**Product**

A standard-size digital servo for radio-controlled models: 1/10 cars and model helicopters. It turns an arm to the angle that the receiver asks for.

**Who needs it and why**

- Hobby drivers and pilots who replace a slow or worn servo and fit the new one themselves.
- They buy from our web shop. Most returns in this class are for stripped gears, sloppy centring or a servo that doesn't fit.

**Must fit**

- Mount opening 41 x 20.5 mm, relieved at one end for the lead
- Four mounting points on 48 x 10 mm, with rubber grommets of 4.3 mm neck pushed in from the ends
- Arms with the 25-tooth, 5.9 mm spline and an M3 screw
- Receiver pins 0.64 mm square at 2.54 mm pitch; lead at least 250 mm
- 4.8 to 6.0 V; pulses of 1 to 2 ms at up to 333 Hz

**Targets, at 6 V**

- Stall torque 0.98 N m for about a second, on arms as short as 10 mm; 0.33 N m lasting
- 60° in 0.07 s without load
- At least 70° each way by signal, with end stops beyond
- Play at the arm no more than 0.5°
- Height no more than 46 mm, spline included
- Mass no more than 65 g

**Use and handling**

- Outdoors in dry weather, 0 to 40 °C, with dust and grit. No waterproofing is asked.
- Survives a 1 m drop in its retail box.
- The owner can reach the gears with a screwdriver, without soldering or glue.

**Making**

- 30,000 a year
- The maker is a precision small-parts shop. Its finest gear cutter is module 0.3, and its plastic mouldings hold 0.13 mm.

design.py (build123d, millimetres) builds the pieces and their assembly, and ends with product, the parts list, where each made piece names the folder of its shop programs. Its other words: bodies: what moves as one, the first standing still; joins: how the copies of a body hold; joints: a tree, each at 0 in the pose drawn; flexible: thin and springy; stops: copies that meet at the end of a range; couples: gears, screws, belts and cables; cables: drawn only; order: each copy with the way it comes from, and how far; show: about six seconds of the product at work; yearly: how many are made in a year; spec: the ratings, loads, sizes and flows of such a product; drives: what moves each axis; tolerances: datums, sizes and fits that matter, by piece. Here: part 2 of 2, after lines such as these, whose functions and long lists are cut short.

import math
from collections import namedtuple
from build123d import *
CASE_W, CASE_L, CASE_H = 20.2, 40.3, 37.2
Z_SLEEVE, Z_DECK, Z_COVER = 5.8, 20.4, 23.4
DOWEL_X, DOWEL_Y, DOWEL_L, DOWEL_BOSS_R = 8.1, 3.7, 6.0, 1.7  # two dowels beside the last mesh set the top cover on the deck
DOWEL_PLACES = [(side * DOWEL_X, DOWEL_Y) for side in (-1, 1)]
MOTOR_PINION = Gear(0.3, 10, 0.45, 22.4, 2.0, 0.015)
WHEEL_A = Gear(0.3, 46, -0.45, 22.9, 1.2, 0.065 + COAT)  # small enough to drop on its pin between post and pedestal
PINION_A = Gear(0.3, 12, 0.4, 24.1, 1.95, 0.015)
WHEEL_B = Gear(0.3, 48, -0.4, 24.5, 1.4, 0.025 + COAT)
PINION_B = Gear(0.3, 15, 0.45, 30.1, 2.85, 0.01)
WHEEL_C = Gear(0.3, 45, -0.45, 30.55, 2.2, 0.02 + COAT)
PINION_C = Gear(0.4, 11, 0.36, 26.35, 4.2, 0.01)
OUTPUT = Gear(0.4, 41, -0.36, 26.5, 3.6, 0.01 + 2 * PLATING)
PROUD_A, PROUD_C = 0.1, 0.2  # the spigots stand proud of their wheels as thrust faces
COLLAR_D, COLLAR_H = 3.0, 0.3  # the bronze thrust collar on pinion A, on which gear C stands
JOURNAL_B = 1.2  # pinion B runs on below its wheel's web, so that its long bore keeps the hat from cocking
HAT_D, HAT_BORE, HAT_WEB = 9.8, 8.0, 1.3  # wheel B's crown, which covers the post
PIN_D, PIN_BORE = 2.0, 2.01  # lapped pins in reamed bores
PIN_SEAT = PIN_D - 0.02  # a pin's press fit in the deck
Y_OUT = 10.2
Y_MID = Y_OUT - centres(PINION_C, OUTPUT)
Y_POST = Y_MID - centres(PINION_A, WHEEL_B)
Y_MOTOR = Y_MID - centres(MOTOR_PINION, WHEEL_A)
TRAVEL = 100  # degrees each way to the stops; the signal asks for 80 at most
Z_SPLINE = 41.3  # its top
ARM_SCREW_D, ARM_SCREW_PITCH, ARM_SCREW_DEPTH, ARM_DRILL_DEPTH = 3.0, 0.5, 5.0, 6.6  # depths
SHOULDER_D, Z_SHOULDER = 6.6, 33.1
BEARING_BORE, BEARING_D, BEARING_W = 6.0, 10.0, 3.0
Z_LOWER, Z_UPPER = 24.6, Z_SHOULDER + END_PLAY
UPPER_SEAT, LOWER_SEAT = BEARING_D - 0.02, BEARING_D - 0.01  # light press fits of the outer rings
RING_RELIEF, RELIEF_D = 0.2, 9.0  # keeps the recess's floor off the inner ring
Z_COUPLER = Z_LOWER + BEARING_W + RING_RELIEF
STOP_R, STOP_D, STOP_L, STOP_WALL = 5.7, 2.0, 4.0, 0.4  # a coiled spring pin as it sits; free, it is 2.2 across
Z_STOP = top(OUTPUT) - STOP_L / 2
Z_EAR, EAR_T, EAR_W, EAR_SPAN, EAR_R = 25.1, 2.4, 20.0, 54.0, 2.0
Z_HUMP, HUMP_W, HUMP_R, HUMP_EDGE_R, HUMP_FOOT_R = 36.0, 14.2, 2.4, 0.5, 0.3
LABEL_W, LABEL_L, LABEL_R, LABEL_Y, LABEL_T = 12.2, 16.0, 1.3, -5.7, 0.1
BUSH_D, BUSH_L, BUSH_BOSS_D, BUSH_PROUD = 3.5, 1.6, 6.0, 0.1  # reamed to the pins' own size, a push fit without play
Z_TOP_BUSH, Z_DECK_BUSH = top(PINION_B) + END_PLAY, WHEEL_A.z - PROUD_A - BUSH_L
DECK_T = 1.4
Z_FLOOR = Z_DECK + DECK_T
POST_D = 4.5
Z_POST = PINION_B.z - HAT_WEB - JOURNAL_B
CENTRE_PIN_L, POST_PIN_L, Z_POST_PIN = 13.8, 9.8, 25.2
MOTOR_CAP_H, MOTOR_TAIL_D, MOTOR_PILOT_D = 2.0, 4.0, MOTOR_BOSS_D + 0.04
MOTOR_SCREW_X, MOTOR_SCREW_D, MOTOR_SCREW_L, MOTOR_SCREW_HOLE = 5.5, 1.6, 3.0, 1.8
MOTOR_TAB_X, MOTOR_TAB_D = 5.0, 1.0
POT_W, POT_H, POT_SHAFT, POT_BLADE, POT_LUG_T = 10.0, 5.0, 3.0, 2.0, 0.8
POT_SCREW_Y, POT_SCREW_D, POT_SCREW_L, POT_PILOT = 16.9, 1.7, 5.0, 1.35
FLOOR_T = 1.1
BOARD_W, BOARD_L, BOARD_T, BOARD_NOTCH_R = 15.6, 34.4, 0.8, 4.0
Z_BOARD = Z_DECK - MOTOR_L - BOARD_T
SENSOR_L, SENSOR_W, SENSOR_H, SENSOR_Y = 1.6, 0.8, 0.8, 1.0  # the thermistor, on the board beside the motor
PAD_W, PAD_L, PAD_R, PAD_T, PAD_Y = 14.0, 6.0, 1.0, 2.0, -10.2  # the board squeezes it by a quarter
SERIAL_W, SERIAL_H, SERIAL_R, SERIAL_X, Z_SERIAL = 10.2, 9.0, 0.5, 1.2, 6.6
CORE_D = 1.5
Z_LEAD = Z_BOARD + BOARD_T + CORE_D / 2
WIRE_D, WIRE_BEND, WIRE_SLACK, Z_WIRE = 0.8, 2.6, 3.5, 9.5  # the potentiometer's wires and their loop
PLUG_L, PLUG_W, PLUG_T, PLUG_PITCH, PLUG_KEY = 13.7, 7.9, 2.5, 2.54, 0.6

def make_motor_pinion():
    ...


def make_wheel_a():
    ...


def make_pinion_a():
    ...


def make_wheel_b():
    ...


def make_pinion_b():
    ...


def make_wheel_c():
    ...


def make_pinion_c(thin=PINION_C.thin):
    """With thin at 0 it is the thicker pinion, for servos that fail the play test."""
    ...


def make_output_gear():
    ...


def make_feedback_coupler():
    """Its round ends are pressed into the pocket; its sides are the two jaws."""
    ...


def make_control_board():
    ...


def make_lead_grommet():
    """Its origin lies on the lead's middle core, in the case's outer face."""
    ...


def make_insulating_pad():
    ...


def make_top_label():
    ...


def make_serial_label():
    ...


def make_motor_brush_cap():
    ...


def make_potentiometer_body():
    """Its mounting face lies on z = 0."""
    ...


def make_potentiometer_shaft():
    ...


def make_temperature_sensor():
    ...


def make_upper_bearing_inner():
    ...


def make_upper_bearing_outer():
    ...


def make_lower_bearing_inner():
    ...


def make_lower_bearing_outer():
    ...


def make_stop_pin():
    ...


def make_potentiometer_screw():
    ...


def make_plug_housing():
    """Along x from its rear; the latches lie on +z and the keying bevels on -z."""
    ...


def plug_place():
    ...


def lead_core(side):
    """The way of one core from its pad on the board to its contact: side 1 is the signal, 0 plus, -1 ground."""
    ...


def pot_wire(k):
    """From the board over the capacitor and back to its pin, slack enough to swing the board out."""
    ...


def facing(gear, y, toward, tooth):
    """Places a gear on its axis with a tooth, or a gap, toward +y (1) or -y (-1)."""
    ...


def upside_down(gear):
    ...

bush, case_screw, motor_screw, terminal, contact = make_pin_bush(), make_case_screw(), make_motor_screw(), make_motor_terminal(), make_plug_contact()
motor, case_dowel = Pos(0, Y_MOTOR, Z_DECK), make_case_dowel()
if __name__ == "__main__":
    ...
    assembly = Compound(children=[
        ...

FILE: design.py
        motor * make_motor_brush_cap(),  # Motor brush cap-1
        *[motor * Pos(side * MOTOR_TAB_X, 0) * terminal for side in (-1, 1)],  # Motor terminal
        *[Pos(side * MOTOR_SCREW_X, Y_MOTOR, Z_FLOOR) * motor_screw for side in (-1, 1)],  # Motor screw, thread lock
        facing(MOTOR_PINION, Y_MOTOR, 1, True) * make_motor_pinion(),  # Motor pinion-1
        facing(WHEEL_A, Y_MID, -1, False) * make_wheel_a(),  # Wheel A-1
        facing(PINION_A, Y_MID, -1, True) * make_pinion_a(),  # Pinion A-1
        facing(WHEEL_B, Y_POST, 1, False) * make_wheel_b(),  # Wheel B-1
        facing(PINION_B, Y_POST, 1, True) * make_pinion_b(),  # Pinion B-1
        facing(WHEEL_C, Y_MID, -1, False) * upside_down(WHEEL_C) * make_wheel_c(),  # Wheel C-1
        facing(PINION_C, Y_MID, 1, True) * upside_down(PINION_C) * make_pinion_c(),  # Pinion C-1
        facing(OUTPUT, Y_OUT, 1, True) * make_output_gear(),  # Output gear-1
        Pos(0, Y_OUT, Z_COUPLER) * make_feedback_coupler(),  # Feedback coupler-1
        Pos(0, Y_OUT + STOP_R, Z_STOP) * make_stop_pin(),  # Stop pin-1
        Pos(0, Y_OUT, Z_UPPER) * make_upper_bearing_inner(),  # Upper bearing inner-1
        Pos(0, Y_OUT, Z_UPPER) * make_upper_bearing_outer(),  # Upper bearing outer-1
        Pos(0, Y_OUT, Z_LOWER) * make_lower_bearing_inner(),  # Lower bearing inner-1
        Pos(0, Y_OUT, Z_LOWER) * make_lower_bearing_outer(),  # Lower bearing outer-1
        Pos(0, Y_OUT, Z_DECK) * make_potentiometer_body(),  # Potentiometer body-1
        Pos(0, Y_OUT, Z_DECK) * make_potentiometer_shaft(),  # Potentiometer shaft-1
        Pos(0, POT_SCREW_Y, Z_DECK - POT_LUG_T) * Rot(180, 0, 0) * make_potentiometer_screw(),  # Potentiometer screw-1
        Pos(0, 0, Z_BOARD) * make_control_board(),  # Control board-1
        Pos(0, SENSOR_Y, Z_BOARD + BOARD_T) * make_temperature_sensor(),  # Temperature sensor-1
        Pos(0, PAD_Y, FLOOR_T) * make_insulating_pad(),  # Insulating pad-1
        Pos(0, CASE_L / 2, Z_LEAD) * make_lead_grommet(),  # Lead grommet-1
        Pos(0, LABEL_Y, Z_HUMP - LABEL_T) * make_top_label(),  # Top label-1
        Pos(SERIAL_X, -CASE_L / 2, Z_SERIAL + SERIAL_H / 2) * Rot(90, 0, 0) * make_serial_label(),  # Serial label-1
        plug_place() * make_plug_housing(),  # Plug housing-1
        *[plug_place() * Pos(0, side * PLUG_PITCH) * contact for side in (-1, 0, 1)],  # Plug contact
    ])

# Motor and potentiometer are made to the servo maker's order; their sizes and ratings are estimates
MOTOR = "coreless DC motor 17 x 17, shaft 1.5 with knurled end, 6 V, 29300 rpm, stall 7 mN m at 5 A"
POT = "servo potentiometer 10 mm, 5k linear, 220 deg, flatted shaft 3"
PLUG = "JR servo plug, 3 way, 2.54 mm, crimp sockets, 5 A peak"
BEARING = f"ball bearing MR106ZZ, {BEARING_BORE:g} x {BEARING_D:g} x {BEARING_W:g}"
GEAR_STEEL = "case-hardening steel 16MnCr5"
SEAT_POSITION, SEAT_HEIGHT = 0.03, 0.025  # what the seats of the gears hold: the zone across, and plus or minus in height
STACK_LENGTH = 0.015  # plus or minus, on each piece that stands between two seats; at worst an end play is 0.04 to 0.26
UP, DOWN = [0, 0, 1], [0, 0, -1]
CASE_SCREWS = [f"Case screw-{k}" for k in range(1, 5)]
CONTACTS = [f"Plug contact-{k}" for k in range(1, 4)]


def between_faces(first, second):
    """The tolerance from one thrust face to the other, each given by a radius and a height."""
    return {"general": "ISO 2768-mK", "datums": [[first[0], 0, first[1]]], "features": [{"at": [second[0], 0, second[1]], "place": STACK_LENGTH}]}


THRUST_R = PIN_D / 2 + 0.3
product = {
    "name": "Standard digital RC servo",
    "yearly": 30000,
    "pieces": {
        # Mouldings hold their seats to 0.13, the gears need 0.03: in deck and top cover the seats are finished in one set-up
        "Top cover": {"folder": "top_cover", "material": "PA6-GF30", "finish": "black plastic"},
        "Gear deck": {"folder": "gear_deck", "material": "PA6-GF30", "finish": "black plastic"},
        "Sleeve": {"folder": "sleeve", "material": "aluminium 6063-T6", "finish": "#f08a24 anodised aluminium"},
        "Bottom cover": {"folder": "bottom_cover", "material": "PA6-GF30", "finish": "black plastic"},
        # At stall the last mesh's flanks bear 1480 MPa and its roots 300, which a case of 58 HRC takes with a wide margin.
        "Output gear": {"folder": "output_gear", "material": GEAR_STEEL, "finish": "nickel",
                        "threads": [{"male": False, "d": ARM_SCREW_D, "pitch": ARM_SCREW_PITCH, "from": [0, 0, Z_SPLINE - OUTPUT.z], "to": [0, 0, Z_SPLINE - OUTPUT.z - ARM_SCREW_DEPTH]}]},
        "Pinion A": {"folder": "pinion_a", "material": "phosphor bronze", "finish": "bronze"},
        "Pinion B": {"folder": "pinion_b", "material": "alloy steel 42CrMo4", "finish": "steel"},  # as sold, 30 HRC: at stall its flanks bear 780 MPa
        # Pinion C's bore is reamed before hardening and lapped on a pin after it, which is bench work without a program
        "Pinion C": {"folder": "pinion_c", "material": GEAR_STEEL, "finish": "steel"},
        "Wheel A": {"folder": "wheel_a", "material": "aluminium 7075-T6", "finish": "#7d7468 hard anodised aluminium"},
        "Wheel B": {"folder": "wheel_b", "material": "aluminium 7075-T6", "finish": "#7d7468 hard anodised aluminium"},
        "Wheel C": {"folder": "wheel_c", "material": "aluminium 7075-T6", "finish": "#7d7468 hard anodised aluminium"},
        "Motor pinion": {"folder": "motor_pinion", "material": "brass C360", "finish": "brass"},
        "Pin bush": {"folder": "pin_bush", "material": "brass C360", "finish": "brass"},
        "Feedback coupler": {"folder": "feedback_coupler", "material": "acetal (POM)", "finish": "white plastic", "flexible": True},
        "Control board": {"folder": "control_board", "material": "FR4", "finish": "green"},
        "Lead grommet": {"folder": "lead_grommet", "material": "rubber NBR", "finish": "black rubber"},
        "Insulating pad": {"folder": "insulating_pad", "material": "foam", "finish": "black foam"},
        "Top label": {"folder": "top_label", "material": "PET", "finish": "#f79a2a plastic"},
        "Serial label": {"folder": "serial_label", "material": "PET", "finish": "white plastic"},
        "Motor can": {"bought": MOTOR, "material": "steel, nickel plated", "finish": "nickel", "grams": 16.5,
                      "threads": [{"male": False, "d": MOTOR_SCREW_D, "pitch": 0.35, "from": [side * MOTOR_SCREW_X, 0, 0], "to": [side * MOTOR_SCREW_X, 0, -2.4]} for side in (-1, 1)]},
        "Motor rotor": {"bought": MOTOR, "material": "copper winding on a steel shaft", "finish": "copper", "grams": 2.4},
        "Motor brush cap": {"bought": MOTOR, "material": "PBT", "finish": "white plastic", "grams": 0.7},
        "Motor terminal": {"bought": MOTOR, "material": "brass, tinned", "finish": "tin"},
        "Potentiometer body": {"bought": POT, "material": "PBT", "finish": "black plastic", "grams": 0.8},
        "Potentiometer shaft": {"bought": POT, "material": "brass", "finish": "brass", "grams": 0.7},
        "Temperature sensor": {"bought": "NTC thermistor 10k, chip size 0603", "material": "ceramic, tinned", "finish": "tin", "grams": 0.01},
        "Upper bearing inner": {"bought": BEARING, "material": "bearing steel", "finish": "steel", "grams": 0.25},
        "Upper bearing outer": {"bought": BEARING, "material": "bearing steel", "finish": "steel", "grams": 0.5},
        "Lower bearing inner": {"bought": BEARING, "material": "bearing steel", "finish": "steel", "grams": 0.25},
        "Lower bearing outer": {"bought": BEARING, "material": "bearing steel", "finish": "steel", "grams": 0.5},
        "Centre pin": {"bought": f"needle roller 2 x {CENTRE_PIN_L:g}, hardened steel, DIN 5402 G2", "material": "hardened steel, 60 HRC", "finish": "ground steel", "grams": 0.33},
        "Post pin": {"bought": f"needle roller 2 x {POST_PIN_L:g}, hardened steel, DIN 5402 G2", "material": "hardened steel, 60 HRC", "finish": "ground steel", "grams": 0.24},
        "Case dowel": {"bought": f"hardened dowel pin 2 m6 x {DOWEL_L:g}, steel, ISO 8734", "material": "hardened steel, 60 HRC", "finish": "ground steel", "grams": 0.15},
        "Stop pin": {"bought": f"coiled spring pin ISO 8750 {STOP_D:g} x {STOP_L:g}, 2.5 kN", "material": "spring steel", "finish": "oiled spring steel", "grams": 0.06},
        "Case screw": {"bought": "TAPPING 2x28", "finish": "zinc steel"},
        "Potentiometer screw": {"bought": "TAPPING 1.7x5", "finish": "zinc steel"},
        "Motor screw, thread lock": {"bought": "ISO7045 M1.6x3", "finish": "zinc steel"},
        "Plug housing": {"bought": PLUG, "material": "PA66", "finish": "black plastic", "grams": 0.25},
        "Plug contact": {"bought": PLUG, "material": "brass, gold plated", "finish": "gold", "grams": 0.07},
    },
    "bodies": {
        "case": ["Gear deck-1"],
        "output": ["Output gear-1", "Feedback coupler-1", "Stop pin-1", "Upper bearing inner-1", "Lower bearing outer-1", "Potentiometer shaft-1"],
        "gear C": ["Wheel C-1", "Pinion C-1"],
        "gear B": ["Wheel B-1", "Pinion B-1"],
        "gear A": ["Wheel A-1", "Pinion A-1"],
        "rotor": ["Motor rotor-1", "Motor pinion-1"],
    },
    "joins": [
        ["Pinion A-1", "Wheel A-1", "press"], ["Pinion B-1", "Wheel B-1", "press"], ["Pinion C-1", "Wheel C-1", "press"],
        ["Motor pinion-1", "Motor rotor-1", "press"], ["Stop pin-1", "Output gear-1", "press"],
        ["Feedback coupler-1", "Output gear-1", "press"], ["Feedback coupler-1", "Potentiometer shaft-1", "clamp"],
        ["Upper bearing outer-1", "Top cover-1", "press"], ["Lower bearing outer-1", "Output gear-1", "press"],
        # The inner rings are push fits against shoulders, so that cover and output gear lift off by hand
        ["Upper bearing inner-1", "Output gear-1", "press"], ["Lower bearing inner-1", "Gear deck-1", "press"],
        ["Post pin-1", "Gear deck-1", "press"], ["Case dowel-1", "Gear deck-1", "press"], ["Case dowel-2", "Gear deck-1", "press"],
        # The bushes are knurled; the centre pin is a push fit in them, shut in at both ends.
        ["Pin bush-1", "Gear deck-1", "press"], ["Pin bush-2", "Top cover-1", "press"], ["Pin bush-3", "Top cover-1", "press"],
        ["Motor terminal-1", "Control board-1", "solder"], ["Motor terminal-2", "Control board-1", "solder"],
        ["Temperature sensor-1", "Control board-1", "solder"],
        ["Insulating pad-1", "Bottom cover-1", "glue"], ["Top label-1", "Top cover-1", "glue"], ["Serial label-1", "Sleeve-1", "glue"],
    ],
    "joints": [
        {"name": "output", "type": "hinge", "on": "case", "moves": "output", "at": [0, Y_OUT, Z_UPPER], "axis": UP, "range": [-TRAVEL, TRAVEL]},
        {"name": "gear C", "type": "hinge", "on": "case", "moves": "gear C", "at": [0, Y_MID, WHEEL_C.z], "axis": UP},
        {"name": "gear B", "type": "hinge", "on": "case", "moves": "gear B", "at": [0, Y_POST, PINION_B.z], "axis": UP},
        {"name": "gear A", "type": "hinge", "on": "case", "moves": "gear A", "at": [0, Y_MID, PINION_A.z], "axis": UP},
        {"name": "rotor", "type": "hinge", "on": "case", "moves": "rotor", "at": [0, Y_MOTOR, Z_DECK], "axis": UP},
    ],
    "stops": [{"joint": "output", "at": end, "between": ["Stop pin-1", "Top cover-1"]} for end in (-TRAVEL, TRAVEL)],
    "couples": [
        {"follows": "gear C", "drive": "output", "ratio": -OUTPUT.teeth / PINION_C.teeth, "between": ["Pinion C-1", "Output gear-1"]},
        {"follows": "gear B", "drive": "gear C", "ratio": -WHEEL_C.teeth / PINION_B.teeth, "between": ["Pinion B-1", "Wheel C-1"]},
        {"follows": "gear A", "drive": "gear B", "ratio": -WHEEL_B.teeth / PINION_A.teeth, "between": ["Pinion A-1", "Wheel B-1"]},
        {"follows": "rotor", "drive": "gear A", "ratio": -WHEEL_A.teeth / MOTOR_PINION.teeth, "between": ["Motor pinion-1", "Wheel A-1"]},
    ],
    # 7 mN m x 206 x 0.7 gives the stall torque of 10 kg cm at 6 V, which it bears for seconds only; 60 degrees take 0.07 s.
    "drives": [{"joint": "output", "by": ["Motor can-1", "Motor rotor-1"], "rated": 0.33, "peak": 0.98, "speed": 854, "brake": False}],
    # Rails: 4.8 to 6 V from the receiver on the red and brown cores, 5 A at stall; 3.3 V, 10 mA from the board's regulator.
    # Motor: the board's H-bridge of four MOSFETs, through the two terminals soldered into the board. It chops at 60 kHz, which leaves 1 A of ripple.
    # Stall: the controller reads a shunt in the bridge's return through its own amplifier, and cuts back to the rated current after the heat of one second's stall.
    # Heat: the thermistor and a resistor divide the 3.3 V for a second 12-bit input; the controller cuts the current before the case passes 65 degrees.
    # Potentiometer: 3.3 V, wiper to the controller's 12-bit input, and ground, by three wires. Demand: the orange core, to a timer input.
    # There is no brake and no stop button: cutting the supply stops the servo.
    # Position loop and cut-back are the controller's firmware, loaded through its UPDI pad; it is not part of this design
    "cables": [
        *[{"d": CORE_D, "finish": colour, "through": lead_core(side)} for side, colour in ((1, "#f58a45 plastic"), (0, "#c8242b plastic"), (-1, "#3a2722 plastic"))],
        *[{"d": WIRE_D, "finish": colour, "through": pot_wire(k)} for k, colour in ((-1, "red plastic"), (0, "white plastic"), (1, "black plastic"))],
    ],
    "order": [
        {"put": ["Gear deck-1"]},
        {"put": ["Pin bush-1", "Case dowel-1", "Case dowel-2"], "from": UP, "travel": 12},
        {"put": ["Centre pin-1", "Post pin-1"], "from": UP, "travel": 16},
        {"put": ["Potentiometer body-1", "Potentiometer shaft-1"], "from": DOWN, "travel": 16},
        {"put": ["Potentiometer screw-1"], "from": DOWN, "travel": 10},
        {"group": "motor", "steps": [
            {"put": ["Motor can-1", "Motor rotor-1", "Motor brush cap-1", "Motor terminal-1", "Motor terminal-2"]},
            {"put": ["Motor pinion-1"], "from": UP, "travel": 6}]},
        {"put": ["@motor"], "from": DOWN, "travel": 14},
        {"put": ["Motor screw, thread lock-1", "Motor screw, thread lock-2"], "from": UP, "travel": 18},
        {"group": "gear A", "steps": [{"put": ["Wheel A-1"]}, {"put": ["Pinion A-1"], "from": UP, "travel": 5}]},
        {"put": ["@gear A"], "from": UP, "travel": 16},
        {"group": "gear B", "steps": [{"put": ["Wheel B-1"]}, {"put": ["Pinion B-1"], "from": UP, "travel": 5}]},
        {"put": ["@gear B"], "from": UP, "travel": 14},
        {"group": "output", "steps": [{"put": ["Output gear-1"]}, {"put": ["Stop pin-1"], "from": UP, "travel": 18},
                                      {"put": ["Feedback coupler-1"], "from": DOWN, "travel": 8},
                                      {"put": ["Lower bearing inner-1", "Lower bearing outer-1"], "from": DOWN, "travel": 6}]},
        {"put": ["@output"], "from": UP, "travel": 14},  # with the potentiometer centred; pins and meshes are greased
        {"group": "gear C", "steps": [{"put": ["Wheel C-1"]}, {"put": ["Pinion C-1"], "from": DOWN, "travel": 5}]},
        {"put": ["@gear C"], "from": UP, "travel": 18},
        {"group": "top", "steps": [{"put": ["Top cover-1"]}, {"put": ["Pin bush-2", "Pin bush-3"], "from": DOWN, "travel": 14},
                                   {"put": ["Upper bearing inner-1", "Upper bearing outer-1"], "from": DOWN, "travel": 16}]},
        {"put": ["@top"], "from": UP, "travel": 22},
        {"put": ["Sleeve-1"], "from": DOWN, "travel": 22},
        # The lead comes with its plug crimped on; it is threaded through the grommet and soldered, like the three wires, before the board goes in
        {"group": "board", "steps": [{"put": ["Control board-1"]}, {"put": ["Temperature sensor-1"], "from": UP, "travel": 5}]},
        {"put": ["@board"], "from": DOWN, "travel": 8},
        {"put": ["Lead grommet-1"], "from": DOWN, "travel": 8},
        {"group": "bottom", "steps": [{"put": ["Bottom cover-1"]}, {"put": ["Insulating pad-1"], "from": UP, "travel": 8}]},
        {"put": ["@bottom"], "from": DOWN, "travel": 10},
        {"put": CASE_SCREWS, "from": DOWN, "travel": 32},
        {"put": ["Top label-1"], "from": UP, "travel": 8},
        {"put": ["Serial label-1"], "from": [0, -1, 0], "travel": 10},
        {"put": ["Plug housing-1", *CONTACTS], "from": UP, "travel": 20},
    ],
    "show": [
        {"move": {"output": 50}, "seconds": 0.9}, {"move": {"output": -50}, "seconds": 1.3},
        {"move": {"output": 80}, "seconds": 1.4}, {"move": {"output": -80}, "seconds": 1.6}, {"move": {"output": 0}, "seconds": 0.9},
    ],
    "tolerances": {
        "Gear deck": {"general": "ISO 2768-mK", "datums": [[CASE_W / 2 - 0.7, 0, Z_COVER], [0, Y_MID, Z_DECK_BUSH + 1], [DOWEL_X, DOWEL_Y, Z_FLOOR]],
                      "features": [{"at": [0, Y_OUT, Z_LOWER + 1], "d": BEARING_BORE, "size": "js7", "position": SEAT_POSITION},
                                   {"at": [0, Y_POST, Z_POST - 1], "d": PIN_SEAT, "position": SEAT_POSITION},
                                   *[{"at": [x, y, Z_FLOOR], "d": PIN_SEAT, "position": SEAT_POSITION} for x, y in DOWEL_PLACES],
                                   {"at": [0, Y_MOTOR, Z_DECK + DECK_T / 2], "d": MOTOR_PILOT_D, "position": 0.13},
                                   {"at": [BEARING_BORE / 2 + 0.2, Y_OUT, Z_LOWER], "place": SEAT_HEIGHT},
                                   {"at": [0, Y_MID, Z_DECK_BUSH], "place": SEAT_HEIGHT},
                                   {"at": [POST_D / 2 - 0.5, Y_POST, Z_POST], "place": SEAT_HEIGHT}]},
        "Top cover": {"general": "ISO 2768-mK", "datums": [[CASE_W / 2 - 0.7, 0, Z_COVER], [0, Y_MID, Z_TOP_BUSH + 1], [DOWEL_X, DOWEL_Y, Z_COVER + 2]],
                      "features": [{"at": [0, Y_OUT, Z_UPPER + 2], "d": UPPER_SEAT, "size": "JS7", "position": SEAT_POSITION},
                                   {"at": [0, Y_POST, Z_TOP_BUSH + 1], "d": BUSH_D, "position": SEAT_POSITION},
                                   *[{"at": [x, y, Z_COVER + 2], "d": PIN_BORE, "position": SEAT_POSITION} for x, y in DOWEL_PLACES],
                                   {"at": [UPPER_SEAT / 2 - 0.4, Y_OUT, Z_UPPER + BEARING_W], "place": SEAT_HEIGHT},
                                   *[{"at": [BUSH_D / 2 - 0.3, y, Z_TOP_BUSH + BUSH_L], "place": SEAT_HEIGHT} for y in (Y_MID, Y_POST)]]},
        "Output gear": between_faces(((BEARING_BORE + SHOULDER_D) / 4, Z_SHOULDER - OUTPUT.z), ((RELIEF_D + LOWER_SEAT) / 4, Z_LOWER + BEARING_W - OUTPUT.z)),
        "Pinion A": between_faces((THRUST_R, -WHEEL_A.face - PROUD_A), (THRUST_R, PINION_A.face + COLLAR_H)),
        "Pinion B": between_faces((THRUST_R, -HAT_WEB - JOURNAL_B), (THRUST_R, PINION_B.face)),
        "Pinion C": between_faces((THRUST_R, -WHEEL_C.face - PROUD_C), (THRUST_R, PINION_C.face)),
        "Pin bush": between_faces((THRUST_R, 0), (THRUST_R, BUSH_L)),
    },
    "spec": {"grams": 52.4, "size": [None, EAR_SPAN, Z_SPLINE], "mates": [["Output gear-1", "M3"]], "volts": 6, "loads": [{"joint": "output", "newton_metres": 0.98}]},
}
